**Kick-off memo: bench dry block heater**

Small test laboratories need to keep a few samples warm all day without a water or oil bath. We will make an analog dry block heater with one block: the user sets the heat by hand and trims it against a glass thermometer. Plan for 1,000 a year.

**Ware**
- Five flat-bottomed vessels at once, up to 44 mm in diameter, each with at least 30 mm of its height in the heat.
- A glass thermometer with a 6 to 8 mm stem, standing in the block.
- The heated opening must also take the four small blocks our customers own, each 76 × 95 × 51 mm, in a row.

**Heat**
- Any setting from 35 to 110 °C, held within 2 K either way.
- From 25 to 110 °C in 20 minutes at most.

**Bench and supply**
- At most 420 mm long, 260 mm deep and 125 mm high over the controls and block, without cord and ware.
- At most 10.5 kg, as one person carries it.
- 120 V from an earthed NEMA 5-15 outlet, at most 7 A, so that two can share a circuit.

**Safety and cleaning**
- It runs unattended. If the control sticks on, heating must stop and stay off.
- The outside stays under 60 °C at the hottest setting in a 25 °C room.
- Metal that can be touched is earthed, through 0.1 Ω at most.
- 50 ml spilled on top or into the opening must reach no live part.
- It is wiped with water and 70% ethanol. The cold block lifts out by hand, without tools, for washing.

**Our shop**
We are a sheet-metal and machining shop. We have no deep-drawing press, and one fitter builds each unit with hand tools.

---

**Design decisions**

**1. A block that one person can carry**
- The block is 305 × 101.6 × 50.8 mm, in aluminium 6061-T6. After its holes it has 1,276 cm³ of metal, so it weighs 3.4 kg. In brass it would weigh 10.8 kg, over the limit for the whole heater.
- The wells are 44.5 mm (+0.2/−0) for 44 mm vessels, and 38 mm deep for the 30 mm asked. 12.8 mm of metal is left under them.
- Five wells in a straight line at 57 mm pitch would have 12.5 mm webs. I stagger them 12.7 mm to each side of the centre line, which gives 17.9 mm. It also opens room in front of the middle well for the 10 mm thermometer hole, with 10.9 mm of metal behind it and 20.4 mm in front.

**2. Heating a block that must lift out**
- A heater bolted to the block would heat it most directly. But the block could not then lift out without tools, and the customers' four blocks would stay cold. So the heater belongs to a fixed tray, and any block just stands in it.
- The deck's opening is 316 × 106 mm. Four small blocks in a row measure 304 × 95 mm.
- A folded sheet tray needs welded corners on its wet side, and thin sheet has no depth for blind screw holes. A drawn one needs a press that we lack. I choose an A356 casting with 3.5 mm walls and an 11.5 mm floor. Its screw holes are 9.5 mm deep and leave 2 mm unbroken.
- Block and tray meet on milled faces, flat within 0.1 mm.

**3. How much power**
- The hot metal stores 3.44 × 0.90 (block) + 1.5 × 0.96 (tray) + 0.75 × 0.47 (heater and plate) = 4.9 kJ/K.
- Warming it by 85 K takes 415 kJ. A 400 W heater needs 17 minutes before any loss, which is too near 20. At 660 W it takes 10.5 minutes, and the current is 660 / 120 = 5.5 A.
- The bought mica strip heater is 280 × 63.5 mm, so it gives 3.7 W/cm². A 3 mm galvanised plate and eight M3 screws hold it flat under the tray. The 4 mm holes let the parts grow.

**4. Where the controls go**
- Under the block, the stack would be floor 12.7 + thermostat 36 + insulation 25 + heater and plate 7 + tray floor 11.5 + block 50.8 = 143 mm. That is over the 125 mm limit, and the controls would sit in the heat.
- So they stand in front, in a compartment 59 mm deep between the front wall and the tray's insulation. The height is 110 mm with the block, and 116 mm over the screws of its lifting straps.

**5. Keeping the heat off the case**
- The tray stands on four bought stainless standoffs, 35 mm long and 8 mm across flats. Each carries about 16 × 55 × 10⁻⁶ / 0.035 × 100 K = 2.5 W. Brass would carry about seven times as much.
- Beneath lie 20 mm of ceramic fibre board and 5 mm of glass-fibre felt. A 10 mm felt collar wraps the walls.
- Between the standoffs the tray grows 250 × 23 × 10⁻⁶ × 100 = 0.6 mm. The right-hand shoulder screws stand in round holes and locate it. The left-hand ones slide in 7.5 × 5.5 mm slots, under wave washers.

**6. Where a spill goes**
- The deck overhangs the tray's mouth by 2.8 mm, so liquid drips into the tray. A silicone sponge seal, squeezed from 6 to 4 mm, shuts the gap between rim and deck.
- The space round the block holds about 37 cm² × 3.8 cm = 140 ml. The tray has no seam or hole on its wet side.
- From a flat front edge liquid would creep back beneath the deck, so the edge turns down in a 7 mm drip lip. The deck overhangs the fascia by 10.6 mm. The cover's 8 mm slide and the 1.2 mm lip take 9.2 mm of it, which leaves 1.4 mm clear.

**7. Sensing without tying down the block**
- A sensor in the block would have to be pulled out at every wash. The bulb of a bought capillary thermostat (25 to 130 °C, 1.5 K differential) goes into a pocket in the tray's floor, near the thermometer.
- While heating, the floor leads the block, so the heat is cut early and the block comes up from below.
- A one-shot 184 °C cutoff is clipped to the tray, 13.7 mm clear of the heater's edge. If the thermostat sticks on, the cutoff opens and stays open.

**8. Closing the case without screws in the deck**
- Screws through the top would put holes in the wet surface. Instead, a strip under the deck has a 15° tongue that slides beneath a flange on the base. The fitter presses the deck down 0.6 mm and slides it 8 mm forward. Over the last 5.2 mm the tongue draws it down by another 5.2 × tan 15° = 1.4 mm, which squeezes the seal to 4 mm in front. At the rear the fitter presses the deck down by hand, and two M3 screws hold it there.
- The cover is 304 stainless, for wiping. The base is powder-coated DC01. Both are 1.2 mm thick.

**Making, at 1,000 a year**
- Base, cover, cover clip: laser and press brake, with 1.2 mm inside bend radii. The base's corners are tack welded.
- Fascia: 5052 aluminium, engraved and cut by laser, then printed. Its earth stud is pressed in last.
- Pressure plate: laser. Cutoff clip: laser, then bent with wide radii in 301 spring strip.
- Block: milled from 4 × 2.25 in bar in two set-ups, the underside last so that it stays flat. Four M3 holes for the straps are tapped in the first.
- Tray: gravity die cast with 2° draft, then milled on both sides, drilled and painted. The contact faces stay bare.
- Collar, mat and lifting straps: cut with a steel-rule die, the straps from 3 mm peroxide-cured EPDM sheet. Pad: sawn and drilled.
- Knob: phenolic, pressed round a turned brass insert; its cap is turned from phenolic rod. Feet: moulded EPDM.
- Bought: heater, thermostat, cutoff, paddle switch, neon lamp, 8 A slow fuse and holder, cord set, terminal block, standoffs, seal strip and fasteners.

**Assembly**
1. Press studs and nuts into the base, and a stud into the fascia. Fit feet, fascia, switch, lamp, thermostat, fuse holder and terminal block.
2. Fit the cord, earth first. Its earth core should be the last to take a pull, but as drawn it has less slack than the live core. From the bushing it has 171 mm for a way of 158 mm, and the live core 90 mm for 37 mm. So it must be cut about 45 mm longer, and a place for its loop, clear of tray and terminal block, has to be worked out.
3. Clamp the heater under the tray. Add cutoff, earth tab, standoffs, collar and seal.
4. Lay in pad and mat, lower the tray and screw it from below.
5. Push in the sensor bulb with paste, fit its washer, then the wiring and the knob.
6. Plug in the cover's earth lead, lower the cover, slide it forward and screw it.
7. Screw the straps to the block and set it in. Test earth, insulation and current.

**Check against the brief**
- Vessels: met; 44.5 mm wells, 38 mm deep.
- Thermometer: met; 10 mm hole. A 6 mm stem stands loose in it, so it reads slowly.
- Four small blocks: met; 12 mm spare in length, 11 mm in width.
- 35 to 110 °C: to be tested; the thermostat covers 25 to 130 °C.
- Within 2 K: to be tested; 1.5 K is the differential at the bulb, not in the block.
- 20 minutes: to be tested; 10.5 minutes before losses, and before the time that the thermostat's early cut adds. How far the floor leads the block, across faces flat only within 0.1 mm, has to be worked out first.
- Size: met as drawn; 381 × 234 × 116 mm over knob, cord bushing and the block's strap screws, where 420 × 260 × 125 mm is allowed. The guard called for below has 15 mm of height above the block, but only 9 mm above the screws of its straps.
- Mass: met by estimate. Block 3.4, tray 1.5, base 1.7, cover and clip 0.9, heater and plate 0.75 make 8.3 kg; the rest brings it to about 9 kg without the guard, against a limit of 10.5 kg.
- Supply: met; 5.5 A of at most 7 A, at 120 V, through a NEMA 5-15 plug.
- Outside under 60 °C: missed by the block's top, which stands 8 mm above the deck, as hot as its setting and without a guard. The strap screws on it are as hot. It must get a loose insulating guard, and so must the customers' blocks, which stand as high. Two things have to be worked out: a thickness that stays under 60 °C yet leaves enough of each vessel to grasp, and the holes for the customers' wells, whose pattern we don't know. For guard and case it is to be tested. The deck's edge round the opening is the doubtful place, with only 4 mm of sponge between it and the hot rim. Its temperature has to be calculated before release, and the seal made thicker if it comes out too hot.
- Earth, 0.1 Ω: to be tested. Base, tray and cover have studs or leads, and the block relies on its contact with the tray. The fascia is glued to a painted wall, and the thermostat's nut alone would be a doubtful path. So it has a stud of its own, whose toothed washer cuts through the paint inside the base. The knob's cap is phenolic, as an aluminium one would have no earth.
- Control sticks on: to be tested; the cutoff cannot reset, but its lag is unknown.
- Spill: to be tested, with the drip lip in front and the seal round the tray. The power switch is a weak spot: the lip drips about 10 mm in front of the fascia, and the paddle below reaches out 19 mm. When on, it slopes back towards its open slot, with live contacts behind. So the switch must be of a sealed kind.
- Wiping: to be tested for the fascia's print in ethanol; the stainless cover and the powder coat stand both liquids. The bare aluminium block takes no bleach.
- Lifting out: to be tested, above all with wet hands and for the straps' life at 110 °C; it takes 34 N, with two hands and no tools. Only 8 mm of the block stands above the deck, and by that alone 3.4 kg could slip and fall on a foot. So a flat EPDM strap is screwed to each end of its top, clear of the wells, and the fingers go through its 74 × 30 mm opening. Its two sides, each 11 × 3 mm, carry 17 N, or 0.26 N/mm².
- Volume and shop: the volume isn't shown, as the hours of milling and fitting for 1,000 a year are still to be added up. The shop's means are met for the sheet and machined parts; none is drawn. The raw tray casting and the rubber and phenolic mouldings must come from outside. Once the studs and nuts are pressed into base and fascia, and the clip and earth tab are welded to the cover, assembly needs only hand tools.

The model that follows lacks the guards, the longer earth core and the sealed switch. They hold up the release: please order no series parts until they are drawn in and tested.

design.py (build123d, millimetres) builds the pieces and their assembly, and ends with product, the parts list, where each made piece names the folder of its shop programs. Its other words: bodies: what moves as one, the first standing still; joins: how the copies of a body hold; joints: a tree, each at 0 in the pose drawn; holds_by: the pair that keeps a setting, or hand, or load; loose: taken away before the rest moves; stops: copies that meet at the end of a range; followers: pushed along until they touch; springs: their two ends; cables: drawn only; order: each copy with the way it comes from, and how far; show: about six seconds of the product at work; pushed: stays until it is moved on; carries: the load of its use; yearly: how many are made in a year; spec: the ratings, loads, sizes and flows of such a product; harnesses: wires and cables with their ends, holds and runs, cut to length; tolerances: datums, sizes and fits that matter, by piece. Part 1 of 2:

FILE: design.py
"""Analog dry block heater with one five-well block. The front faces -x."""
from math import cos, radians, sin, tan

from build123d import *


# Sheet: bends have an inside radius of one thickness, four in spring strip
T = 1.2
MID, BEND = T / 2, 2 * T                # middle of the sheet; outside radius
GAP = 0.2                               # between the laps of a folded corner

# Base
COVER_L, COVER_D, DECK_Z = 381, 219, 102
FOOT_D, FOOT_H, FOOT_R = 22, 11.5, 8
FOOT_STEM, FOOT_BARB, FOOT_TIP = 8, 0.8, 5
FOOT_AT = [(x, y) for x in (-77, 77) for y in (-174, 174)]
BASE_L, BASE_D, BASE_H = COVER_L - 2 * BEND, 206, DECK_Z - T - FOOT_H
FRONT, REAR = -BASE_D / 2 + T + GAP, BASE_D / 2         # outer faces of the long walls
WALL_H, END_X = BASE_H - BEND, -FRONT - BEND            # their height; half the length of an end's bend
LAP = 7                                 # corner laps, outside in front and inside behind
FLANGE, FLANGE_L = 9, 160               # on top of the front wall
FLOOR_Z = FOOT_H + T

# Cover
SKIRT, SLANT, COVER_LAP, DRIP = 38, 8.5, 22, 7      # the last is the lip in front
COVER_REAR = REAR + 2 * T + GAP
COVER_FRONT = COVER_REAR - COVER_D
BAY_X, BAY_W, BAY_L, BAY_R = 27, 106, 316, 4
COVER_SCREW_Y, COVER_SCREW_Z, COVER_HOLE = 177, 75, 4.2
CLIP_L, CLIP_LAND, CLIP_WEB, CLIP_TONGUE, CLIP_ANGLE = 360, 14, 18, 10, 15

# Block, from 4 in bar
BLOCK_W, BLOCK_L, BLOCK_H, PROUD, EDGE = 101.6, 305, 50.8, 8, 0.5
WELL_D, WELL_DEPTH, WELL_PITCH, STAGGER = 44.5, 38, 57, 12.7
WELL_AT = [(STAGGER * (-1) ** i, (i - 2) * WELL_PITCH) for i in range(5)]
PROBE_D, PROBE_AT = 10, (-25.4, 0)      # for the thermometer
BLOCK_Z = DECK_Z + PROUD - BLOCK_H
STRAP_T, STRAP_W, STRAP_L, STRAP_BAND, STRAP_Y = 3, 96, 52, 11, 164     # for lifting, flat over the block's ends
STRAP_SCREW_X, STRAP_SCREW_Y = 42, STRAP_Y - (STRAP_L - STRAP_BAND) / 2

# Fasteners: ISO 7045 M3 screws, M4 studs
M3, M3_CLEAR, M3_LOOSE, HEAD_D, CLINCH, M4 = 3, 3.4, 4, 5.6, 4.2, 4
TAP_DRILL = {M3: 2.5, M4: 3.3}
WASHER_T = 0.5                          # wave washer, flat
TAB_T, TAB_W, TAB_L = 0.8, 6.3, 9       # 6.3 push-on tab

# Heated tray, about the middle of the bay. The deck overhangs it, and drips into it
POST_FLATS, POST_H, POST_STUD = 8, 35, 6                            # hexagon standoffs
SHOULDER_D, SHOULDER_L, POST_HOLE, POST_SLOT = 5, 2, 5.5, 7.5       # their screws, and the floor's holes
GASKET, SQUEEZE, GASKET_OFF = 6, 2, 2   # section, and how far outside the well it lies
TRAY_Z, OVERHANG = FLOOR_Z + POST_H, 1.5
TRAY_T, TRAY_H = BLOCK_Z - TRAY_Z, DECK_Z - T - GASKET + SQUEEZE - TRAY_Z
TRAY_W, TRAY_L, TRAY_R, FLOOR_R = BAY_W + 2 * OVERHANG, BAY_L + 2 * OVERHANG, 6.5, 1    # inside, at its floor
WALL, RIM_W, RIM_T, CAST_DRAFT, CAST_R, GATE_L = 3.5, 10, 4, 2, 3, 200
BLIND_DEPTH, BLIND_THREAD = 9.5, 8
BULB_D, BULB_L, BULB_Y, POCKET_D, POCKET_TIP = 6, 50, 15, 6.1, 1.8  # the sensor, in the floor near the thermometer
SEAT_X, SEAT_R, KEEPER_OFF = 1.5 - TRAY_W / 2 - WALL, 10, 6.2       # a flat at its mouth; a screw and washer keep it in
BULB_AT = (BAY_X + SEAT_X, BULB_Y, TRAY_Z + TRAY_T / 2)

# What the tray carries
HEATER_W, HEATER_L, HEATER_T, PRESSURE_T = 63.5, 280, 4, 3
LEADS_AT = (-42, 42)                    # where the heater's leads leave
CLAMP_AT = [(x, y) for x in (-20, 20) for y in (-114, -38, 38, 114)]
POST_AT = [(x, y) for x in (-40, 40) for y in (-125, 125)]
CUTOFF_D, CUTOFF_L, HOOK_AT = 6, 36, (-39, -15)
HOOK_T, HOOK_W, HOOK_FOOT, HOOK_REACH, HOOK_LIP, HOOK_PRESS = 0.3, 12, 4.5, 9.5, 4.5, 0.4
BOND_AT, BOND_L = (-51, 80), 20         # earth tab
TAPPED = {M3: CLAMP_AT + [HOOK_AT, BOND_AT], M4: POST_AT}

# Insulation: pad and mat under the tray, and a collar round it
PAD_L, PAD_T, PAD_HOLE, MAT_T, MAT_OFF = HEATER_L, 20, 10, 5, 2.5
FELT, COLLAR_H, COLLAR_GAP, NOTCH_L, NOTCH_H = 10, 56, 24, 156, 16
COLLAR_Z = FLOOR_Z + PAD_T + 1

# Front
FACE, CONTROL_Z = FRONT - T, 55
FASCIA_L, FASCIA_H, FASCIA_Z = BASE_L - 2 * LAP - 1, 83.5, FOOT_H + 5
SWITCH_Y, LAMP_Y, KNOB_Y = -10, -55, -122
FASCIA_STUD = (150, 85)                 # y and z; it earths the fascia to the base
BUSH_D, BUSH_HOLE, NUT_D, NUT_H = 12, 12.5, 15, 3       # switch and fuse holder have M12 bushes with a flat
THROW, PADDLE_L = 12, 19.5
LAMP_HOLE, LAMP_CATCH, BEZEL_T = (33, 10), 0.7, 1.5
COATS = 0.3                             # snap-in parts leave this for powder and adhesive
BODY_DEPTH, POLE_PITCH = 18, 16         # of switch and lamp, behind the fascia
SWEEP, POINTER = 270, 60                # the pointer stands clockwise from the top
TICKS, TICK_R, TICK_L, END_TICK_L, TICK_W, TICK_DEPTH = 11, 16.5, 3, 10, 0.45, 0.3

# Inside the switch, from the paddle's pivot: a sprung plunger in its tail rocks the contact blade over centre
HUB_D, HUB_W, PIVOT_D, PIVOT_L, SWITCH_PLAY = 5, 5.6, 2, 9, 0.1
TAIL_L, PLUNGER_D, PLUNGER_L, PLUNGER_TRAVEL = 11, 3, 7, 1
SPRING_WIRE, SPRING_COILS, SPRING_FREE, SPRING_RATE = 0.45, 9, 10, 2.8
THROAT, ROOM_L, ROOM_FROM, ROOM_TO, CONTACT_D = 8, 22, 4, 16, 2
FULCRUM, BLADE_T, BLADE_L, BLADE_H = 14, 0.6, 17, 7                 # the blade rocks as far as the paddle
LEAN, WEDGE = radians(THROW), radians(2 * THROW)                    # at rest: blade to case, and blade to plunger
NOSE = (FULCRUM * cos(LEAN) - BLADE_T - PLUNGER_D / 2) / cos(WEDGE) + PLUNGER_D / 2     # the plunger's tip
SPRING_L = NOSE - PLUNGER_L
TROUGH = HUB_D * cos(WEDGE) + 2 * (TAIL_L * sin(WEDGE) - FULCRUM * sin(LEAN)) + SWITCH_PLAY / 2    # the blade's inside width
CONTACT_Z = (BLADE_H - BLADE_T - CONTACT_D / 2) / cos(LEAN) - POLE_PITCH / 2 * tan(LEAN) - FULCRUM

# Knob, on the thermostat's 1/4 in spindle with a flat
SKIRT_D, SKIRT_T, GRIP_D, GRIP_Z, KNOB_H, KNOB_GAP = 29, 2, 20, 5, 18.5, 1.2
FLUTES, FLUTE_R, DRAFT, CAP_D, CAP_T = 30, 0.7, 1.5, 17, 2
SPIGOT_D, SPIGOT_H, HOLLOW = 12, 1, 2.6
INSERT_D, INSERT_L, INSERT_Z, KNOB_SCREW_Z, KNOB_SCREW_HOLE = 13, 12, 2, 9, 3.2
SHAFT_D, BORE, FLAT, FLAT_L, CHAMFER = 6.35, 6.4, 2.4, 10, 0.4
SPINDLE_Z, SET_SCREW_L = KNOB_GAP + INSERT_Z + INSERT_L - 1, 5
STAT_W, STAT_H, STAT_DEPTH, LUG_Z = 43, 36, 30, -10                 # thermostat, from the fascia
STAT_BUSH, STAT_HOLE, STAT_NUT, STAT_NUT_H = 10, 10.5, 13, 2        # its M10 bush with a flat

# Mains
CORD_D, CORD_Y, MAINS_Z = 7.8, 172, 27
RELIEF_D, RELIEF_FLATS = 15.9, 14       # double-D neck of a 6P3-4 strain relief bushing
PLUG_AT, PLUG_H, PLUG_L = (-60, 300), 22, 42
FUSE_Y, FUSE_DEPTH, TAG_PITCH, TAG_L = 150, 24, 7, 6
STUD_AT, TERMINAL_AT, TERMINAL_L, TERMINAL_SEAT = [(-55, 174), (-82, 70)], (-58, 115), 20, 8
TIE_AT, TIE_HOLE = [(15, 175), (-50, 62), (-50, -80)], 4.8
COVER_TAB_AT, COVER_TAB_L = (-58, 125), 11

UP = (Align.CENTER, Align.CENTER, Align.MIN)
DOWN = (Align.CENTER, Align.CENTER, Align.MAX)


def facing_front(x, y, z):
    return Plane((x, y, z), x_dir=(0, -1, 0), z_dir=(-1, 0, 0)).location


def facing_rear(x, y, z):
    return Plane((x, y, z), x_dir=(0, 1, 0), z_dir=(1, 0, 0)).location


def section(*points, t=T, inside=1):
    """Bent sheet, from the corners of its middle line."""
    with BuildSketch() as strip:
        with BuildLine():
            FilletPolyline(*points, radius=(inside + 0.5) * t)
        trace(line_width=t)
    return strip.sketch


def keyed(d):
    """A round bush or hole with a flat on top."""
    with BuildSketch() as shape:
        Circle(d / 2)
        with Locations((0, d - 0.8)):
            Rectangle(d, d, mode=Mode.SUBTRACT)
    return shape.sketch


def double_d(play):
    with BuildSketch() as shape:
        Circle((RELIEF_D + play) / 2)
        Rectangle(RELIEF_FLATS + play, 2 * RELIEF_D, mode=Mode.INTERSECT)
    return shape.sketch


def round_tray(off):
    """The outline that lies so far outside the tray's floor."""
    with BuildSketch() as shape:
        RectangleRounded(TRAY_W + 2 * off, TRAY_L + 2 * off, TRAY_R + off)
    return shape.sketch


def control_holes(catches=0, stud=M4 + 0.5):
    """Seen from the front."""
    with BuildSketch() as holes:
        with Locations((-SWITCH_Y, 0)):
            add(keyed(BUSH_HOLE))
        with Locations((-LAMP_Y, 0)):
            Rectangle(LAMP_HOLE[0] + 2 * catches, LAMP_HOLE[1])
        with Locations((-KNOB_Y, 0)):
            add(keyed(STAT_HOLE))
        with Locations((-FASCIA_STUD[0], FASCIA_STUD[1] - CONTROL_Z)):
            Circle(stud / 2)
    return holes.sketch


def rear_holes():
    """Seen from behind, from the underside of the floor."""
    with BuildSketch() as holes:
        with Locations((CORD_Y, MAINS_Z - FOOT_H)):
            add(double_d(COATS))
        with Locations((FUSE_Y, MAINS_Z - FOOT_H)):
            add(keyed(BUSH_HOLE))
        with Locations((0, COVER_SCREW_Z - FOOT_H)), GridLocations(2 * COVER_SCREW_Y, 0, 2, 1):
            Circle(CLINCH / 2)
    return holes.sketch


def floor_holes():
    with BuildSketch() as holes:
        with Locations(*FOOT_AT):
            Circle(FOOT_STEM / 2)
        with Locations(*STUD_AT):
            Circle(M4 / 2)
        with Locations(TERMINAL_AT):
            Circle(CLINCH / 2)
        with Locations(*TIE_AT):
            Circle(TIE_HOLE / 2)
        for x, y in POST_AT:
            with Locations((BAY_X + x, y)):
                if y < 0:
                    Circle(POST_HOLE / 2)       # these locate the tray
                else:
                    SlotOverall(POST_SLOT, POST_HOLE, rotation=90)      # it grows along these
    return holes.sketch


def ticks():
    """Angle and length of each tick of the dial."""
    return [(90 + SWEEP / 2 - i * SWEEP / (TICKS - 1), TICK_L if 0 < i < TICKS - 1 else END_TICK_L)
            for i in range(TICKS)]


# ---------------------------------------------------------------- made pieces

def make_base():
    top, end = BASE_H - MID, BASE_L / 2 - MID
    with BuildPart() as base:
        with BuildSketch(Plane.XZ):
            add(section((FRONT + MID, WALL_H), (FRONT + MID, MID), (REAR - MID, MID), (REAR - MID, WALL_H)))
        extrude(amount=BASE_L / 2 - BEND, both=True)
        with BuildSketch(Plane.XZ):
            add(section((FRONT + MID, MID + BEND), (FRONT + MID, top), (FRONT + FLANGE, top)))
        extrude(amount=FLANGE_L / 2, both=True)
        with BuildSketch(Plane.YZ):
            add(section((-end, BASE_H), (-end, MID), (end, MID), (end, BASE_H)))
        extrude(amount=END_X, both=True)
        # Corner laps, tack welded; the reliefs under them stay open
        with BuildSketch(Plane.XY.offset(BEND)):
            add(section((-REAR + MID, BASE_L / 2 - LAP), (-REAR + MID, end),
                        (-FRONT - MID, end), (-FRONT - MID, BASE_L / 2 - LAP)))
            mirror(about=Plane.XZ)
        extrude(amount=BASE_H - BEND)
        extrude(floor_holes(), T, dir=(0, 0, 1), mode=Mode.SUBTRACT)
        extrude(facing_front(FRONT, 0, CONTROL_Z - FOOT_H) * control_holes(), T, dir=(1, 0, 0), mode=Mode.SUBTRACT)
        extrude(facing_rear(REAR, 0, 0) * rear_holes(), T, dir=(-1, 0, 0), mode=Mode.SUBTRACT)
    return base.part


def make_cover():
    top, end, front = SKIRT - MID, COVER_L / 2 - MID, COVER_FRONT + BEND
    with BuildPart() as cover:
        with BuildSketch(Plane.XZ):             # with a drip lip in front
            add(section((COVER_FRONT + MID, SKIRT - DRIP), (COVER_FRONT + MID, top), (REAR + MID, top), (REAR + MID, 0)))
        extrude(amount=COVER_L / 2 - BEND, both=True)
        with BuildSketch(Plane.YZ.offset(front)):
            add(section((-end, 0), (-end, top), (end, top), (end, 0)))
        extrude(amount=REAR - T - front)
        # The end skirts wrap round the rear one
        with BuildSketch():
            add(section((REAR - T, end), (COVER_REAR - MID, end), (COVER_REAR - MID, COVER_L / 2 - COVER_LAP)))
            mirror(about=Plane.XZ)
        extrude(amount=SKIRT - BEND)
        with BuildSketch(Plane.XZ):
            Polygon((front, 0), (front + SLANT, 0), (front, SKIRT - BEND), align=None)
        extrude(amount=COVER_L, both=True, mode=Mode.SUBTRACT)
        fillet(cover.edges().filter_by(Axis.Y).group_by(Axis.Z)[0].group_by(Axis.X)[0], BEND)
        with BuildSketch(Plane.XY.offset(SKIRT)), Locations((BAY_X, 0)):
            RectangleRounded(BAY_W, BAY_L, BAY_R)
        extrude(amount=-T, mode=Mode.SUBTRACT)
        with Locations(facing_rear(COVER_REAR, 0, COVER_SCREW_Z - DECK_Z + SKIRT)):
            with GridLocations(2 * COVER_SCREW_Y, 0, 2, 1):
                Hole(COVER_HOLE / 2, 3 * T)
    return cover.part


def make_cover_clip():
    # Its tongue wedges under the base's front flange, and its web stiffens the deck
    tip = Vector(-CLIP_TONGUE, 0).rotate(Axis.Z, CLIP_ANGLE)
    with BuildPart() as clip:
        with BuildSketch(Plane.XZ):
            add(section(tip, (0, 0), (CLIP_LAND, 0), (CLIP_LAND, -CLIP_WEB)))
        extrude(amount=CLIP_L / 2, both=True)
    return clip.part


def make_fascia():
    with BuildPart() as fascia:
        with BuildSketch():
            with Locations((0, FASCIA_Z + FASCIA_H / 2 - CONTROL_Z)):
                Rectangle(FASCIA_L, FASCIA_H)
            add(control_holes(catches=LAMP_CATCH, stud=M4), mode=Mode.SUBTRACT)
        extrude(amount=T)
        with BuildSketch(Plane.XY.offset(T)):
            for angle, length in ticks():
                with Locations((-KNOB_Y, 0)), PolarLocations(TICK_R + length / 2, 1, angle):
                    Rectangle(length, TICK_W)
        extrude(amount=-TICK_DEPTH, mode=Mode.SUBTRACT)
    return fascia.part


def make_foot():
    with BuildPart() as foot:
        with BuildSketch(Plane.XZ) as half:
            stem, barb = FOOT_STEM / 2, FOOT_STEM / 2 + FOOT_BARB
            Polygon((0, -FOOT_H), (FOOT_D / 2 - 1, -FOOT_H), (FOOT_D / 2, 0), (stem, 0), (stem, T), (barb, T),
                    (barb, T + MID), (stem - MID, FOOT_TIP), (0, FOOT_TIP), align=None)
            fillet(half.vertices().group_by(Axis.Y)[0].sort_by(Axis.X)[-1], FOOT_R)
        revolve(axis=Axis.Z)
    return foot.part


def make_block():
    with BuildPart() as block:
        Box(BLOCK_W, BLOCK_L, BLOCK_H, align=UP)
        chamfer(block.edges().filter_by(Axis.Z), EDGE)
        with Locations((0, 0, BLOCK_H)):
            with Locations(*WELL_AT):
                Hole(WELL_D / 2, WELL_DEPTH)
            with Locations(PROBE_AT):
                Hole(PROBE_D / 2, WELL_DEPTH)
        levels = block.edges().group_by(Axis.Z)
        chamfer(levels[0] + levels[-1], EDGE)
        with Locations((0, 0, BLOCK_H)), GridLocations(2 * STRAP_SCREW_X, 2 * STRAP_SCREW_Y, 2, 2):
            Hole(TAP_DRILL[M3] / 2, BLIND_DEPTH)
            Hole(M3 / 2, BLIND_THREAD)
    return block.part


def make_strap():
    # The band at -y is screwed to the block, and the fingers go through the opening
    with BuildPart() as strap:
        with BuildSketch():
            RectangleRounded(STRAP_W, STRAP_L, 8)
            RectangleRounded(STRAP_W - 2 * STRAP_BAND, STRAP_L - 2 * STRAP_BAND, 3, mode=Mode.SUBTRACT)
            with Locations((0, (STRAP_BAND - STRAP_L) / 2)), GridLocations(2 * STRAP_SCREW_X, 0, 2, 1):
                Circle(M3_CLEAR / 2, mode=Mode.SUBTRACT)
        extrude(amount=STRAP_T)
    return strap.part


def tray_casting(stock=0, floor_r=FLOOR_R):
    """With stock on the underside, the floor and the rim."""
    slope, top = tan(radians(CAST_DRAFT)), TRAY_H + stock
    with BuildPart() as tray:
        with BuildSketch(Plane.XY.offset(-stock)):
            add(round_tray(WALL - (TRAY_T + stock) * slope))
        extrude(amount=top + stock, taper=-CAST_DRAFT)
        with BuildSketch(Plane.XY.offset(TRAY_H - RIM_T)):
            add(round_tray(RIM_W))
        extrude(amount=RIM_T + stock, taper=-CAST_DRAFT)
        under_rim = tray.faces().filter_by(Plane.XY).sort_by(Axis.Z)[1]
        fillet(under_rim.inner_wires()[0].edges(), CAST_R)
        with BuildSketch(Plane.XY.offset(TRAY_T + stock)):
            add(round_tray(stock * slope))
        extrude(amount=TRAY_H, taper=-CAST_DRAFT, mode=Mode.SUBTRACT)
        fillet(tray.faces().filter_by(Plane.XY).sort_by(Axis.Z)[1].edges(), floor_r)
    return tray.part


def make_tray():
    """Floor and walls of the bay in one piece, with no seam or hole on the wet side."""
    with BuildPart() as tray:
        add(tray_casting())
        for d, places in TAPPED.items():
            with Locations(*places):
                Cylinder(TAP_DRILL[d] / 2, BLIND_DEPTH, align=UP, mode=Mode.SUBTRACT)
                Cylinder(d / 2, BLIND_THREAD, align=UP, mode=Mode.SUBTRACT)
        with BuildSketch(), Locations((SEAT_X - SEAT_R, BULB_Y + KEEPER_OFF)):
            SlotCenterToCenter(2 * SEAT_R, 2 * SEAT_R, rotation=90)
        extrude(amount=TRAY_T, mode=Mode.SUBTRACT)
        with Locations(facing_front(SEAT_X, BULB_Y + KEEPER_OFF, TRAY_T / 2)):
            Hole(TAP_DRILL[M3] / 2, BLIND_DEPTH)
            Hole(M3 / 2, BLIND_THREAD)
        with Locations(facing_front(SEAT_X, BULB_Y, TRAY_T / 2)):
            Hole(POCKET_D / 2, BULB_L)
            with Locations((0, 0, -BULB_L)):
                Cone(0, POCKET_D / 2, POCKET_TIP, align=DOWN, mode=Mode.SUBTRACT)
        with Locations((TRAY_W / 2 + RIM_W + RIM_T, 0, TRAY_H)):    # the gate is milled off here
            Box(2 * RIM_T, GATE_L + 2, 2 * RIM_T, mode=Mode.SUBTRACT)
    return tray.part


def make_pressure_plate():
    with BuildPart() as plate:
        with BuildSketch():
            RectangleRounded(HEATER_W, HEATER_L, 3)
            with Locations(*CLAMP_AT):
                Circle(M3_LOOSE / 2, mode=Mode.SUBTRACT)
        extrude(amount=PRESSURE_T)
    return plate.part


def make_cutoff_clip():
    # Screwed down, it springs the cutoff against the tray with about 17 N
    foot, side, top = HOOK_T / 2, (CUTOFF_D + GAP + HOOK_T) / 2, CUTOFF_D - HOOK_PRESS + HOOK_T / 2
    with BuildPart() as clip:
        with BuildSketch(Plane.XZ):
            add(section((-HOOK_FOOT, foot), (HOOK_REACH - side, foot), (HOOK_REACH - side, top),
                        (HOOK_REACH + side, top), (HOOK_REACH + side, top - HOOK_LIP), t=HOOK_T, inside=4))
        extrude(amount=HOOK_W / 2, both=True)
        Hole(M3_CLEAR / 2)
    return clip.part


def make_pad():
    with BuildPart() as pad:
        Box(BAY_W, PAD_L, PAD_T, align=UP)
        with Locations(*POST_AT):
            Hole(PAD_HOLE / 2)
    return pad.part


def make_mat():
    # It reaches past the pad, over the fuse holder
    with BuildPart() as mat:
        with BuildSketch():
            add(round_tray(MAT_OFF))
            with Locations(*POST_AT):
                Circle(PAD_HOLE / 2, mode=Mode.SUBTRACT)
        extrude(amount=MAT_T)
    return mat.part


def make_collar():
    # One strip; its ends meet at the sensor, over a notch for the leads
    with BuildPart() as collar:
        with BuildSketch():
            add(round_tray(WALL + FELT))
            add(round_tray(WALL), mode=Mode.SUBTRACT)
        extrude(amount=COLLAR_H)
        with Locations((-TRAY_W / 2, BULB_Y, 0)):
            Box(4 * FELT, COLLAR_GAP, COLLAR_H, align=UP, mode=Mode.SUBTRACT)
            Box(4 * FELT, NOTCH_L, NOTCH_H, align=UP, mode=Mode.SUBTRACT)
    return collar.part


def make_knob():
    top_r = GRIP_D / 2 - (KNOB_H - GRIP_Z) * tan(radians(DRAFT))
    with BuildPart() as knob:
        with BuildSketch(Plane.XZ):
            Polygon((0, INSERT_Z + INSERT_L), (INSERT_D / 2, INSERT_Z + INSERT_L), (INSERT_D / 2, HOLLOW),
                    (GRIP_D / 2 - 1.5, HOLLOW), (GRIP_D / 2 + 1, 0), (SKIRT_D / 2, 0), (SKIRT_D / 2 - 0.2, SKIRT_T),
                    (GRIP_D / 2, GRIP_Z), (top_r, KNOB_H), (SPIGOT_D / 2 + 0.2, KNOB_H),
                    (SPIGOT_D / 2 + 0.15, KNOB_H - SPIGOT_H - GAP), (0, KNOB_H - SPIGOT_H - GAP), align=None)
        revolve(axis=Axis.Z)
        with Locations((0, 0, GRIP_Z + 0.5)), PolarLocations(GRIP_D / 2 + 0.1, FLUTES):
            Cylinder(FLUTE_R, KNOB_H, rotation=(0, -DRAFT, 0), align=UP, mode=Mode.SUBTRACT)
        with BuildSketch(Plane.XY.offset(SKIRT_T)), Locations(((SKIRT_D + GRIP_D) / 4 + 1, 0)):
            Rectangle(5, 1)                     # pointer
        extrude(amount=GRIP_Z - SKIRT_T, taper=-3, mode=Mode.SUBTRACT)
        with BuildSketch(Plane.XZ), Locations((0, KNOB_SCREW_Z)):
            Circle(KNOB_SCREW_HOLE / 2)
        extrude(amount=-GRIP_D, mode=Mode.SUBTRACT)
    return knob.part


def make_knob_cap():
    with BuildPart() as cap:
        Cylinder(CAP_D / 2, CAP_T, align=UP)
        chamfer(cap.edges().sort_by(Axis.Z)[-1], CHAMFER)
        Cylinder(SPIGOT_D / 2, SPIGOT_H, align=DOWN)
    return cap.part


def make_knob_insert(cross_hole=M3):
    with BuildPart() as insert:
        add(ring(INSERT_D, BORE, INSERT_L))
        chamfer(insert.edges().filter_by(GeomType.CIRCLE).group_by(Axis.Z)[-1], CHAMFER)
        with BuildSketch(Plane.XZ), Locations((0, INSERT_L + INSERT_Z - KNOB_SCREW_Z)):
            Circle(cross_hole / 2)
        extrude(amount=-INSERT_D, mode=Mode.SUBTRACT)
    return insert.part


# ---------------------------------------------------------------- bought pieces

def ring(d, bore, h):
    with BuildPart() as part:
        Cylinder(d / 2, h, align=UP)
        Hole(bore / 2)
    return part.part


def make_screw(length):
    with BuildPart() as screw:
        Cylinder(HEAD_D / 2, 2.4, align=UP)
        fillet(screw.edges().sort_by(Axis.Z)[-1], 1.2)
        with Locations((0, 0, 2.4)), PolarLocations(0, 2, angular_range=180):
            Box(3, 0.6, 1.2, align=DOWN, mode=Mode.SUBTRACT)
        Cylinder(M3 / 2, length, align=DOWN)
    return screw.part


def make_set_screw():
    with BuildPart() as screw:
        Cylinder(M3 / 2, SET_SCREW_L, align=DOWN)
        with BuildSketch():
            RegularPolygon(0.75, 6, major_radius=False)
        extrude(amount=-1.5, mode=Mode.SUBTRACT)
    return screw.part


def make_shoulder_screw():
    with BuildPart() as screw:
        Cylinder(4.5, 3.5, align=UP)
        Cylinder(SHOULDER_D / 2, SHOULDER_L, align=DOWN)
        Cylinder(M4 / 2, SHOULDER_L + POST_STUD, align=DOWN)
        with BuildSketch(Plane.XY.offset(3.5)):
            RegularPolygon(1.25, 6, major_radius=False)
        extrude(amount=-2, mode=Mode.SUBTRACT)
    return screw.part


def make_standoff():
    with BuildPart() as post:
        with BuildSketch():
            RegularPolygon(POST_FLATS / 2, 6, major_radius=False)
        extrude(amount=POST_H)
        Cylinder(M4 / 2, POST_H + POST_STUD, align=UP)
        Cylinder(M4 / 2, BLIND_DEPTH, align=UP, mode=Mode.SUBTRACT)
    return post.part


def make_gasket():
    # It seals the tray's rim to the deck. Drawn as fitted: it is square when free, and squeezed by a third
    with BuildPart() as gasket:
        with BuildSketch():
            add(round_tray(GASKET_OFF + GASKET))
            add(round_tray(GASKET_OFF), mode=Mode.SUBTRACT)
        extrude(amount=GASKET - SQUEEZE)
    return gasket.part


def make_nut(d, flats, h):
    with BuildPart() as nut:
        with BuildSketch():
            RegularPolygon(flats / 2, 6, major_radius=False)
        extrude(amount=h)
        Hole(d / 2)
    return nut.part


def make_clinch_nut():
    with BuildPart() as nut:
        Cylinder(3.15, 1.5, align=UP)
        Cylinder(CLINCH / 2, 0.9, align=DOWN)
        Hole(M3 / 2)
    return nut.part


def make_heater():
    with BuildPart() as heater:
        Box(HEATER_W, HEATER_L, HEATER_T, align=UP)
        with Locations((*LEADS_AT, 0)):
            Box(HEATER_W / 2, 14, HEATER_T - 1, align=(Align.MIN, Align.CENTER, Align.MIN))
        with Locations(*CLAMP_AT):
            Hole(M3_LOOSE / 2)
    return heater.part


def stop_lug(middle):
    """The spindle's lug and the body's each take half of the dead angle."""
    half = (360 - SWEEP) / 2
    with BuildPart() as lug:
        with BuildSketch(Plane.XZ.rotated((0, 0, middle - half / 2))), Locations((6.5, LUG_Z + 1)):
            Rectangle(3, 2)
        revolve(axis=Axis.Z, revolution_arc=half)
    return lug.part


def make_thermostat():
    with BuildPart() as stat:
        with Locations((0, 0, -2 * T)):
            Box(STAT_W, STAT_H, STAT_DEPTH - 2 * T, align=DOWN)
        with Locations((0, -STAT_H / 4, -STAT_DEPTH)), GridLocations(POLE_PITCH, 0, 2, 1):
            Box(TAB_W, TAB_T, TAB_L, align=DOWN)
        with BuildSketch(Plane.XY.offset(-2 * T)):
            add(keyed(STAT_BUSH))
        extrude(amount=2 * T + STAT_NUT_H + COATS)
        with Locations((0, 0, LUG_Z)):          # the bush bears the spindle, and this room its collar
            Cylinder(BORE / 2, STAT_DEPTH, align=UP, mode=Mode.SUBTRACT)
            Cylinder(8.5, 2, align=UP, mode=Mode.SUBTRACT)
        add(stop_lug(-90))
    return stat.part


def make_spindle():
    with BuildPart() as spindle:
        with Locations((0, 0, LUG_Z)):
            Cylinder(SHAFT_D / 2, SPINDLE_Z - LUG_Z, align=UP)
            Cylinder(4.9, 2, align=UP)
            Box(6, 2, 2, align=(Align.MIN, Align.CENTER, Align.MIN))
        add(stop_lug(0))
        with Locations((0, FLAT + SHAFT_D / 2, SPINDLE_Z)):
            Box(SHAFT_D, SHAFT_D, 2 * FLAT_L, mode=Mode.SUBTRACT)
    return spindle.part


def make_switch():
    with BuildPart() as switch:
        with Locations((0, 0, -2 * T)):
            Box(15, 28, BODY_DEPTH - 2 * T, align=DOWN)
        with Locations((0, 0, -BODY_DEPTH)), GridLocations(0, POLE_PITCH, 1, 2):
            Box(TAB_T, TAB_W, TAB_L, align=DOWN)
        with BuildSketch(Plane.XY.offset(-2 * T)):
            add(keyed(BUSH_D))
        extrude(amount=2 * T + NUT_H)
        with BuildSketch(Plane.YZ):             # the paddle stops on the sides of this slot
            Circle((HUB_D + SWITCH_PLAY) / 2)
            for side in (-THROW, THROW):
                with Locations(Rot(Z=side)):
                    Rectangle(3, 5, align=(Align.CENTER, Align.MIN))
        extrude(amount=HUB_W / 2 + SWITCH_PLAY, both=True, mode=Mode.SUBTRACT)
        with BuildSketch(Plane.YZ):             # the room for tail and blade
            with Locations((0, PIVOT_D / 2)):
                Rectangle(THROAT, TAIL_L, align=(Align.CENTER, Align.MAX))
            with Locations((0, -ROOM_TO)):
                Rectangle(ROOM_L, ROOM_TO - ROOM_FROM, align=(Align.CENTER, Align.MIN))
                Rectangle(CONTACT_D, 2 * (ROOM_TO - FULCRUM) - BLADE_T, mode=Mode.SUBTRACT)     # the fulcrum, joined to the upper tab
                with GridLocations(POLE_PITCH, 0, 2, 1):    # the lower tab's contact, and an insulating rest
                    SlotCenterToCenter(2 * (ROOM_TO + CONTACT_Z), CONTACT_D, rotation=90, mode=Mode.SUBTRACT)
            with Locations((0, -FULCRUM)):
                Circle(BLADE_T + SWITCH_PLAY / 4)
        extrude(amount=HUB_W / 2 + SWITCH_PLAY, both=True, mode=Mode.SUBTRACT)
        Cylinder((PIVOT_D + SWITCH_PLAY) / 2, PIVOT_L + 2 * GAP, rotation=(0, 90, 0), mode=Mode.SUBTRACT)
    return switch.part


def make_paddle():
    with BuildPart() as paddle:
        with BuildSketch(Plane.XZ):
            Polygon((-2.8, 0), (2.8, 0), (2.8, 5), (4.7, PADDLE_L), (-4.7, PADDLE_L), (-2.8, 5), align=None)
        extrude(amount=1.5, both=True)
        fillet(paddle.edges().group_by(Axis.Z)[-1], 0.5)
        Cylinder(HUB_D / 2, HUB_W, rotation=(0, 90, 0))
        Cylinder(PIVOT_D / 2, PIVOT_L, rotation=(0, 90, 0))
        Box(HUB_W, HUB_D, TAIL_L, align=DOWN)
        Cylinder((PLUNGER_D + SWITCH_PLAY) / 2, TAIL_L, align=DOWN, mode=Mode.SUBTRACT)
    return paddle.part


def make_plunger():
    with BuildPart() as plunger:
        Cylinder(PLUNGER_D / 2, PLUNGER_L - PLUNGER_D / 2, align=DOWN)
        with Locations((0, 0, PLUNGER_D / 2 - PLUNGER_L)):
            Sphere(PLUNGER_D / 2)
    return plunger.part


def make_contact_blade():
    # The greased plunger slides in its trough. The paddle's tail follows up on the trough's walls, and breaks a stuck contact
    wall, low, high = (TROUGH + BLADE_T) / 2, BLADE_T / 2, BLADE_H - BLADE_T / 2
    with BuildPart() as blade:
        with BuildSketch(Plane.YZ):
            Circle(BLADE_T)                     # it rocks on this rib
            Rectangle(TROUGH, BLADE_H, align=(Align.CENTER, Align.MIN), mode=Mode.SUBTRACT)
            add(section((-BLADE_L / 2, high), (-wall, high), (-wall, low),
                        (wall, low), (wall, high), (BLADE_L / 2, high), t=BLADE_T))
        extrude(amount=HUB_W / 2, both=True)
    return blade.part


def make_lamp():
    length, width = (size - 0.4 for size in LAMP_HOLE)
    with BuildPart() as lamp:
        Box(38, 12.5, BEZEL_T, align=UP)
        Box(length, width, BODY_DEPTH, align=DOWN)
        with BuildSketch(Plane.XZ), Locations((0, -2 * T - COATS)):     # spring catches
            Trapezoid(length + 2 * LAMP_CATCH, 6, 83, rotation=180, align=(Align.CENTER, Align.MIN))
        extrude(amount=3, both=True)
        with Locations((0, 0, -BODY_DEPTH)), GridLocations(POLE_PITCH, 0, 2, 1):
            Box(TAB_W, TAB_T, TAB_L, align=DOWN)
    return lamp.part


def make_lens():
    with BuildPart() as lens:
        with BuildSketch():
            Rectangle(35, 10)
        extrude(amount=2, taper=20)
    return lens.part


def make_fuse_holder():
    with BuildPart() as holder:
        Cylinder(NUT_D / 2, 2, align=UP)
        Cylinder(5.5, 6, align=UP)
        with Locations((0, 0, 6)):
            Box(11, 1.2, 1.5, align=DOWN, mode=Mode.SUBTRACT)
        with BuildSketch():
            add(keyed(BUSH_D))
        extrude(amount=-9)
        Cylinder(5, FUSE_DEPTH, align=DOWN)
        with Locations((0, 0, -FUSE_DEPTH)), GridLocations(TAG_PITCH, 0, 2, 1):
            Box(TAB_T, 4.8, TAG_L, align=DOWN)  # solder tags
    return holder.part


def make_strain_relief():
    with BuildPart() as bush:
        with BuildSketch(Plane.XZ):
            neck, panel = RELIEF_D / 2, T + COATS
            Polygon((0, 0), (neck, 0), (neck, -panel), (neck + 0.7, -panel), (neck - 1, -8), (0, -8), align=None)
        revolve(axis=Axis.Z)
        Box(RELIEF_FLATS, 20, 20, mode=Mode.INTERSECT)
        Cylinder(9, 6, align=UP)
        chamfer(bush.edges().sort_by(Axis.Z)[-1], 1)
        Hole(CORD_D / 2)
    return bush.part


def make_terminal_block():
    with BuildPart() as block:
        Box(26, TERMINAL_L, 14, align=UP)
        with Locations((0, 0, 14)):
            CounterBoreHole(M3_CLEAR / 2, 3.2, 14 - TERMINAL_SEAT)
            with GridLocations(POLE_PITCH, 10, 2, 2):   # terminal screws
                Hole(2.5, 3)
    return block.part


def make_tie_mount():
    with BuildPart() as mount:
        Box(10, 10, 1.5, align=UP)
        with BuildSketch(Plane.XZ):             # barbed stem
            stem, panel = (TIE_HOLE - COATS) / 2, T + COATS
            Polygon((0, 0), (stem, 0), (stem, -panel), (stem + 0.6, -panel), (stem - 1, -5), (0, -5), align=None)
        revolve(axis=Axis.Z)
        Box(6, 8, 4.5, align=UP)
        with Locations((0, 0, 1.5)):
            Box(6, 4.5, 1.6, align=UP, mode=Mode.SUBTRACT)
    return mount.part


def make_earth_tab():
    with BuildPart() as tab:
        with BuildSketch():
            Circle(4)
            Rectangle(BOND_L, TAB_W, align=(Align.MAX, Align.CENTER))
            Circle(1.6, mode=Mode.SUBTRACT)
        extrude(amount=TAB_T)
    return tab.part


def make_weld_tab():
    with BuildPart() as tab:
        with BuildSketch(Plane.XZ):
            add(section((-12, -TAB_T / 2), (0, -TAB_T / 2), (0, -COVER_TAB_L), t=TAB_T))
        extrude(amount=TAB_W / 2, both=True)
    return tab.part


def make_plug():
    with BuildPart() as plug:
        for z, width, height, radius in ((0, 26, PLUG_H, 7), (-14, 26, PLUG_H, 7), (-30, 13, 13, 6)):
            with BuildSketch(Plane.XY.offset(z)):
                RectangleRounded(width, height, radius)
        loft(ruled=True)
        Cylinder(5.5, PLUG_L, align=DOWN)
    return plug.part

if __name__ == "__main__":
    tray = Pos(BAY_X, 0, TRAY_Z)
    under = tray * Rot(X=180)                   # z downward, y reversed
    floor = Pos(Z=FLOOR_Z)
    clamps = [Pos(x, y) * under * Pos(Z=HEATER_T + PRESSURE_T) for x, y in CLAMP_AT]
    # Each shoulder screw is done up tight on its standoff; its wave washer lets the tray grow
    posts = [floor * Pos(BAY_X + x, y) for x, y in POST_AT]
    hook, bond = Pos(*HOOK_AT) * under * Rot(Z=180), Pos(*BOND_AT) * under
    turned = Rot(Z=90 - POINTER)
    stat = facing_front(FACE, KNOB_Y, CONTROL_Z)
    keeper = Pos(Y=KEEPER_OFF) * facing_front(*BULB_AT)
    knob = facing_front(FACE - KNOB_GAP, KNOB_Y, CONTROL_Z) * turned
    on_flat = Pos(Y=FLAT + SET_SCREW_L) * Rot(X=-90)
    switch, lamp = facing_front(FACE, SWITCH_Y, CONTROL_Z), facing_front(FACE, LAMP_Y, CONTROL_Z)
    plunger = switch * Rot(X=THROW) * Pos(Z=-SPRING_L)
    fuse = facing_rear(REAR, FUSE_Y, MAINS_Z)
    fixings = [facing_rear(REAR, y, COVER_SCREW_Z) for y in (-COVER_SCREW_Y, COVER_SCREW_Y)]
    clip_x = FRONT + FLANGE + T / tan(radians(CLIP_ANGLE)) + MID * tan(radians(CLIP_ANGLE / 2))
    plug = facing_rear(*PLUG_AT, PLUG_H / 2)
    straps = [Pos(BAY_X, 0, DECK_Z + PROUD) * Rot(Z=turn) * Pos(Y=STRAP_Y) for turn in (0, 180)]
    strap_fixings = [Pos(BAY_X + x, y, DECK_Z + PROUD + STRAP_T)
                     for x in (-STRAP_SCREW_X, STRAP_SCREW_X) for y in (-STRAP_SCREW_Y, STRAP_SCREW_Y)]
    wave_washer = ring(7, 3.2, WASHER_T)
    short_screw, cover_screw, long_screw = make_screw(6), make_screw(8), make_screw(12)
    assembly = Compound(children=[
        Pos(Z=FOOT_H) * make_base(),  # Base-1
        *[Pos(x, y, FOOT_H) * make_foot() for x, y in FOOT_AT],  # Foot
        facing_front(FRONT, 0, CONTROL_Z) * make_fascia(),  # Fascia-1
        Pos(Z=DECK_Z - SKIRT) * make_cover(),  # Cover-1
        Pos(clip_x, 0, DECK_Z - T - MID) * make_cover_clip(),  # Cover clip-1
        Pos(*COVER_TAB_AT, DECK_Z - T) * make_weld_tab(),  # Cover earth tab-1
        *[p * Pos(Z=COVER_REAR - REAR) * cover_screw for p in fixings],  # Cover screw
        *[p * Pos(Z=-T) * Rot(X=180) * make_clinch_nut() for p in fixings],  # Clinch nut
        Pos(BAY_X, 0, BLOCK_Z) * make_block(),  # Block-1
        *[p * make_strap() for p in straps],  # Lifting strap
        *[p * ring(9, 3.2, TAB_T) for p in strap_fixings],  # Strap washer
        *[p * Pos(Z=TAB_T) * make_screw(8) for p in strap_fixings],  # Strap screw
        tray * make_tray(),  # Heated tray-1
        tray * Pos(Z=TRAY_H) * make_gasket(),  # Gasket-1
        tray * Pos(Z=-HEATER_T) * make_heater(),  # Heater-1
        tray * Pos(Z=-HEATER_T - PRESSURE_T) * make_pressure_plate(),  # Pressure plate-1
        *[p * wave_washer for p in clamps],  # Spring washer
        *[p * Pos(Z=WASHER_T) * long_screw for p in clamps],  # Clamp screw
        *[p * make_standoff() for p in posts],  # Standoff
        *[p * Pos(Z=-T - WASHER_T) * ring(10, 5.3, WASHER_T) for p in posts],  # Standoff washer
        *[p * Pos(Z=-SHOULDER_L) * Rot(X=180) * make_shoulder_screw() for p in posts],  # Standoff screw
        floor * Pos(X=BAY_X) * make_pad(),  # Insulation pad-1
        floor * Pos(BAY_X, 0, PAD_T) * make_mat(),  # Insulation mat-1
        Pos(BAY_X, 0, COLLAR_Z) * make_collar(),  # Insulation collar-1
        hook * Pos(HOOK_REACH, 0, CUTOFF_D / 2) * Rot(X=90) * Cylinder(CUTOFF_D / 2, CUTOFF_L),  # Thermal cutoff-1
        hook * make_cutoff_clip(),  # Cutoff clip-1
        hook * Pos(Z=HOOK_T) * wave_washer,  # Spring washer-9
        hook * Pos(Z=HOOK_T + WASHER_T) * short_screw,  # Short screw-1
        bond * make_earth_tab(),  # Plate earth tab-1
        bond * Pos(Z=TAB_T) * wave_washer,  # Spring washer-10
        bond * Pos(Z=TAB_T + WASHER_T) * short_screw,  # Short screw-2
        stat * make_thermostat(),  # Thermostat-1
        stat * turned * make_spindle(),  # Thermostat spindle-1
        stat * make_nut(STAT_BUSH, STAT_NUT, STAT_NUT_H),  # Thermostat nut-1
        facing_rear(*BULB_AT) * Cylinder(BULB_D / 2, BULB_L, align=UP),  # Sensor bulb-1
        keeper * ring(9, 3.2, TAB_T),  # Bulb washer-1
        keeper * Pos(Z=TAB_T) * short_screw,  # Short screw-3
        knob * Pos(Z=KNOB_SCREW_Z) * on_flat * make_set_screw(),  # Set screw-1
        knob * make_knob(),  # Knob-1
        knob * Pos(Z=INSERT_Z + INSERT_L) * Rot(Y=180) * make_knob_insert(),  # Knob insert-1
        knob * Pos(Z=KNOB_H) * make_knob_cap(),  # Knob cap-1
        switch * make_switch(),  # Power switch-1
        switch * Rot(X=THROW) * make_paddle(),  # Switch paddle-1
        plunger * ring(PLUNGER_D, PLUNGER_D - 2 * SPRING_WIRE, SPRING_L),  # Switch spring-1
        plunger * make_plunger(),  # Switch plunger-1
        switch * Pos(Z=-FULCRUM) * Rot(X=-THROW) * make_contact_blade(),  # Contact blade-1
        switch * ring(NUT_D, BUSH_D, NUT_H),  # Switch nut-1
        lamp * make_lamp(),  # Lamp-1
        lamp * Pos(Z=BEZEL_T) * make_lens(),  # Lamp lens-1
        fuse * make_fuse_holder(),  # Fuse holder-1
        fuse * Pos(Z=-T - NUT_H) * make_nut(BUSH_D, NUT_D, NUT_H),  # Fuse holder nut-1
        facing_rear(REAR, CORD_Y, MAINS_Z) * make_strain_relief(),  # Strain relief-1
        floor * Pos(*TERMINAL_AT) * make_terminal_block(),  # Terminal block-1
        floor * Pos(*TERMINAL_AT, TERMINAL_SEAT) * long_screw,  # Clamp screw-9
        Pos(*TERMINAL_AT, FOOT_H) * Rot(X=180) * make_clinch_nut(),  # Clinch nut-3
        *[Pos(x, y, FOOT_H) * Cylinder(M4 / 2, 12, align=UP) for x, y in STUD_AT],  # Earth stud
        *[floor * Pos(x, y) * ring(8, 4.3, TAB_T) for x, y in STUD_AT],  # Toothed washer
        *[floor * Pos(x, y, 2 * TAB_T) * make_nut(M4, 7, 3.2) for x, y in STUD_AT],  # Earth nut
        facing_rear(FACE, *FASCIA_STUD) * Cylinder(M4 / 2, 12, align=UP),  # Earth stud-3
        facing_rear(FRONT + T, *FASCIA_STUD) * ring(8, 4.3, TAB_T),  # Toothed washer-3
        facing_rear(FRONT + T + TAB_T, *FASCIA_STUD) * make_nut(M4, 7, 3.2),  # Earth nut-3
        *[floor * Pos(x, y) * Rot(Z=0 if i else 90) * make_tie_mount() for i, (x, y) in enumerate(TIE_AT)],  # Tie mount
        plug * make_plug(),  # Plug-1
        *[plug * Pos(x, -5) * Box(1.5, 6.35, 16, align=UP) for x in (-6.35, 6.35)],  # Plug blade
        plug * Pos(Y=6.9) * Cylinder(2.4, 20, align=UP),  # Plug earth pin-1
    ])


def copies(name, first, last):
    return [f"{name}-{i}" for i in range(first, last + 1)]


def put(names, way, travel):
    return {"put": names if isinstance(names, list) else [names], "from": way, "travel": travel}


def made(folder, material, finish, **more):
    return {"folder": folder, "material": material, "finish": finish, **more}


def thread(male, z0, z1, d=BUSH_D, pitch=0.75):
    return [{"male": male, "d": d, "pitch": pitch, "from": [0, 0, z0], "to": [0, 0, z1]}]


ABOVE, BELOW, AHEAD, BEHIND = [0, 0, 1], [0, 0, -1], [-1, 0, 0], [1, 0, 0]
LEFT, RIGHT = [0, 1, 0], [0, -1, 0]      # as the user sees them
ON_FLAT = [0, cos(radians(POINTER)), sin(radians(POINTER))]
ALONG_PADDLE = Vector(-cos(radians(THROW)), 0, -sin(radians(THROW))) * PADDLE_L
PIVOT, ALONG_TAIL = Vector(FACE, SWITCH_Y, CONTROL_Z), -ALONG_PADDLE.normalized()
COLD, HOT = -SWEEP / 2 - POINTER, SWEEP / 2 - POINTER
THERMOSTAT = "enclosed capillary thermostat 25-130 C, differential 1.5 K, 120 V 15 A"
SWITCH = ("paddle toggle switch SPST 125 V 15 A, operating force 4 N, with its compression spring: "
          f"wire {SPRING_WIRE}, OD {PLUNGER_D}, free length {SPRING_FREE} mm, {SPRING_COILS} active coils, {SPRING_RATE} N/mm")
LAMP = "snap-in neon indicator lamp 120 V 0.3 W"
PLUG = "moulded mains plug NEMA 5-15P 125 V"


def on(copy, by, at, out, **more):
    return {"on": copy, "by": by, "at": at, "out": out, **more}


def tie(i, along):
    return {"tie": f"Tie mount-{i + 1}", "at": [*TIE_AT[i], FLOOR_Z + 7], "along": along}


def terminals(side):
    x, y = TERMINAL_AT
    return on("Terminal block-1", "screw", [x, y + side * TERMINAL_L / 2, FLOOR_Z + 5], [0, side, 0],
              row=BEHIND, pitch=POLE_PITCH)


def cutoff_lead(side):
    x, y = HOOK_AT
    return on("Thermal cutoff-1", "lead", [BAY_X + x - HOOK_REACH, y + side * CUTOFF_L / 2, TRAY_Z - CUTOFF_D / 2], [0, side, 0])


VOLTS, WATTS = 120, 660
AMPS, TABS_X = WATTS / VOLTS, FACE + BODY_DEPTH + TAB_L
CORD_LIES = [[-200, 300, 12], [-300, 290, 4], [-370, 220, 4], [-330, 120, 4], [-240, 95, 4], [-160, 130, 4],
             [-170, 230, 4], [-260, 260, 12], [-330, 215, 12], [-290, 150, 14], [-210, 125, 55], [-130, 135, 104],
             [-80, 160, 107], [-30, 200, 104], [30, 245, 60], [120, 245, 20], [155, 200, 22]]
harnesses = [
    {"name": "Mains cord", "after": "Toothed washer-1",
     "ends": {"plug": on("Plug-1", "mould", [PLUG_AT[0] - PLUG_L, PLUG_AT[1], PLUG_H / 2], AHEAD),
              "strip": {"by": "strip", "at": [REAR - 26, CORD_Y, MAINS_Z], "along": AHEAD},
              "earth": on("Earth stud-1", "ring M4", [*STUD_AT[0], FLOOR_Z + TAB_T], BEHIND),
              "fuse": on("Fuse holder-1", "solder", [REAR - FUSE_DEPTH - TAG_L, FUSE_Y, MAINS_Z], AHEAD,
                         row=LEFT, pitch=TAG_PITCH),
              "block": terminals(1)},
     "holds": {"grip": {"by": "Strain relief-1", "at": [REAR - 1, CORD_Y, MAINS_Z], "along": AHEAD},
               "fork": {"at": [64, CORD_Y, MAINS_Z], "along": AHEAD}, "tie": tie(0, AHEAD)},
     "runs": [["plug", 1660, *CORD_LIES, "grip"],
              ["grip", 25, "strip"], ["strip", 13, "fork", 53, [40, 176, 22], "tie", 100, [-25, 165, 20], [-52, 148, 19], "block"],
              ["fork", 52, [48, 161, 24], "fuse"],
              ["tie", 80, [-5, 180, 24], [-25, 180, 24], "earth"]],
     "cables": [{"kind": "3x0.82 SJT 105 C mains cable", "d": CORD_D, "from": "plug", "to": "strip",
                 "cores": [["L", "1", "1", "black", AMPS], ["N", "2", "2", "white", AMPS], ["PE", "3", "3", "green", 0]]}],
     "wires": [["L", "strip.1", "fuse.1", "AWG18 black", AMPS], ["N", "strip.2", "block.2", "AWG18 white", AMPS],
               ["PE", "strip.3", "earth.1", "AWG18 green"], ["L fused", "fuse.2", "block.1", "AWG18 PTFE black", AMPS]]},
    {"name": "Heater circuit", "after": "Short screw-3",
     "ends": {"block": terminals(-1),
              "switch": on("Power switch-1", "spade 6.3", [TABS_X, SWITCH_Y, CONTROL_Z], BEHIND, row=ABOVE, pitch=POLE_PITCH),
              "lamp": on("Lamp-1", "spade 6.3", [TABS_X, LAMP_Y, CONTROL_Z], BEHIND, row=LEFT, pitch=POLE_PITCH),
              "stat": on("Thermostat-1", "spade 6.3", [FACE + STAT_DEPTH + TAB_L, KNOB_Y, CONTROL_Z - STAT_H / 4],
                         BEHIND, row=LEFT, pitch=POLE_PITCH),
              "heater": on("Heater-1", "lead", [BAY_X + LEADS_AT[0], LEADS_AT[1], TRAY_Z - 2.5], AHEAD, row=LEFT, pitch=6),
              "cut_in": cutoff_lead(1), "cut_out": cutoff_lead(-1)},
     "holds": {"tie1": tie(1, RIGHT), "tie2": tie(2, RIGHT),
               **{f"fork{i}": {"at": [-48, y, 24], "along": RIGHT} for i, y in enumerate((35, 5, -25, -50), 1)}},
     "runs": [["block", 44, "tie1", 29, "fork1", 31, "fork2", 31, "fork3", 26, "fork4", 32, "tie2", 68, [-48, -112, 26], "stat"],
              ["fork1", 50, [-40, 40, 42], "heater"], ["fork2", 48, [-36, 14, 42], "cut_in"], ["fork2", 45, "switch"],
              ["fork3", 55, [-36, -44, 42], "cut_out"], ["fork4", 42, "lamp"]],
     "wires": [["L fused", "block.1", "switch.1", "AWG18 PTFE black", AMPS],
               ["L switched", "switch.2", "cut_in.1", "AWG18 PTFE black", AMPS],
               ["L safe", "cut_out.1", "stat.1", "AWG18 PTFE black", AMPS],
               ["Heat", "stat.2", "heater.1", "AWG18 PTFE red", AMPS], ["Heat", "stat.2", "lamp.1", "AWG18 PTFE red", 0.003],
               ["N", "block.2", "heater.2", "AWG18 PTFE white", AMPS], ["N", "block.2", "lamp.2", "AWG18 PTFE white", 0.003]]},
    {"name": "Earth bonds", "after": "Short screw-3",
     "ends": {"stud": on("Earth stud-2", "ring M4", [*STUD_AT[1], FLOOR_Z + TAB_T], LEFT),
              "plate": on("Plate earth tab-1", "spade 6.3", [BAY_X + BOND_AT[0] - BOND_L, BOND_AT[1], TRAY_Z - TAB_T / 2],
                          AHEAD, row=LEFT),
              "cover": on("Cover earth tab-1", "spade 6.3", [*COVER_TAB_AT, DECK_Z - T - COVER_TAB_L], BELOW, row=LEFT)},
     "holds": {"fork": {"at": [-84, 98, 26], "along": [0, 1, 1]}},
     "runs": [["stud", 22, "fork", 55, [-72, 92, 48], "plate"], ["fork", 160, [-84, 145, 36], [-70, 168, 50], [-58, 140, 58], "cover"]],
     "wires": [["PE", "stud.1", "plate.1", "AWG18 PTFE green-yellow"], ["PE", "stud.1", "cover.1", "AWG18 PTFE green-yellow"]]},
]


def paddle_act(act, start, end):
    """The plunger climbs the blade to its fulcrum; the blade tips, and the spring throws the paddle home."""
    steps = ((0, 0), (0.02, 3.8), (0.25, 3.2), (0.45, 2.6), (0.55, 0), (0.6, -0.9), (0.98, -1.6), (1, 0))
    return {"act": act, "joint": "power", "from": start, "to": end, "grip": "Switch paddle-1", "hold": "Base-1",
            "at": PIVOT + ALONG_PADDLE * 0.9, "by": ["Switch spring-1", ["Switch plunger-1", "Contact blade-1"]],
            "curve": [[start + share * (end - start), force] for share, force in steps], "source": "worked"}


def knob_act(act, start, end):
    return {"act": act, "joint": "heat", "from": start, "to": end, "grip": "Knob-1", "hold": "Base-1",
            "at": [FACE - KNOB_H + GRIP_Z, KNOB_Y, CONTROL_Z], "by": ["grease and friction in the bought thermostat"],
            "curve": [[start, 60], [start + (end - start) / 20, 45], [end, 50]], "source": "worked"}


def block_act(act, start, end, newtons):
    return {"act": act, "joint": "lift", "from": start, "to": end, "grip": "Lifting strap-1", "hold": "Base-1",
            "at": [BAY_X, STRAP_Y + (STRAP_L - STRAP_BAND) / 2, DECK_Z + PROUD + STRAP_T / 2], "by": ["weight"],
            "curve": [[start, newtons], [end, newtons]], "source": "worked"}


def ware_act(act, mate, place, start, end, newtons):
    return {"act": act, "mate": mate, "from": start, "to": end, "hold": "Block-1", "by": ["weight"],
            "at": [BAY_X + place[0], place[1], DECK_Z + PROUD], "curve": [[start, newtons], [end, newtons]], "source": "worked"}


acts = [
    block_act("seat the block", BLOCK_H, 0, -34),
    ware_act("stand the thermometer in its hole", "glass thermometer", PROBE_AT, WELL_DEPTH, 0, -0.3),
    paddle_act("switch on", 0, 2 * THROW),
    knob_act("set the temperature", COLD, HOT),
    ware_act("load a vessel", "beaker 50 ml", WELL_AT[0], WELL_DEPTH, 0, -0.8),
    ware_act("unload a vessel", "beaker 50 ml", WELL_AT[0], 0, WELL_DEPTH, 0.8),
    knob_act("turn the heat down", HOT, COLD),
    paddle_act("switch off", 2 * THROW, 0),
    block_act("lift the block out", 0, BLOCK_H, 34),
]

product = {
    "name": "Analog dry block heater",
    "yearly": 1000,
    "pieces": {
        "Base": made("base", "steel DC01", "black paint"),
        "Foot": made("foot", "rubber EPDM", "#3a3638 rubber"),
        "Fascia": made("fascia", "aluminium 5052-H32", "cherry"),       # a wood-grain print on the metal
        "Cover": made("cover", "stainless steel 304", "stainless steel"),
        "Cover clip": made("cover_clip", "stainless steel 304", "stainless steel"),
        "Block": made("block", "aluminium 6061-T6", "aluminium"),
        "Lifting strap": made("strap", "rubber EPDM", "black rubber"),
        "Strap washer": {"bought": "wide washer ISO7093 M3", "finish": "stainless steel"},
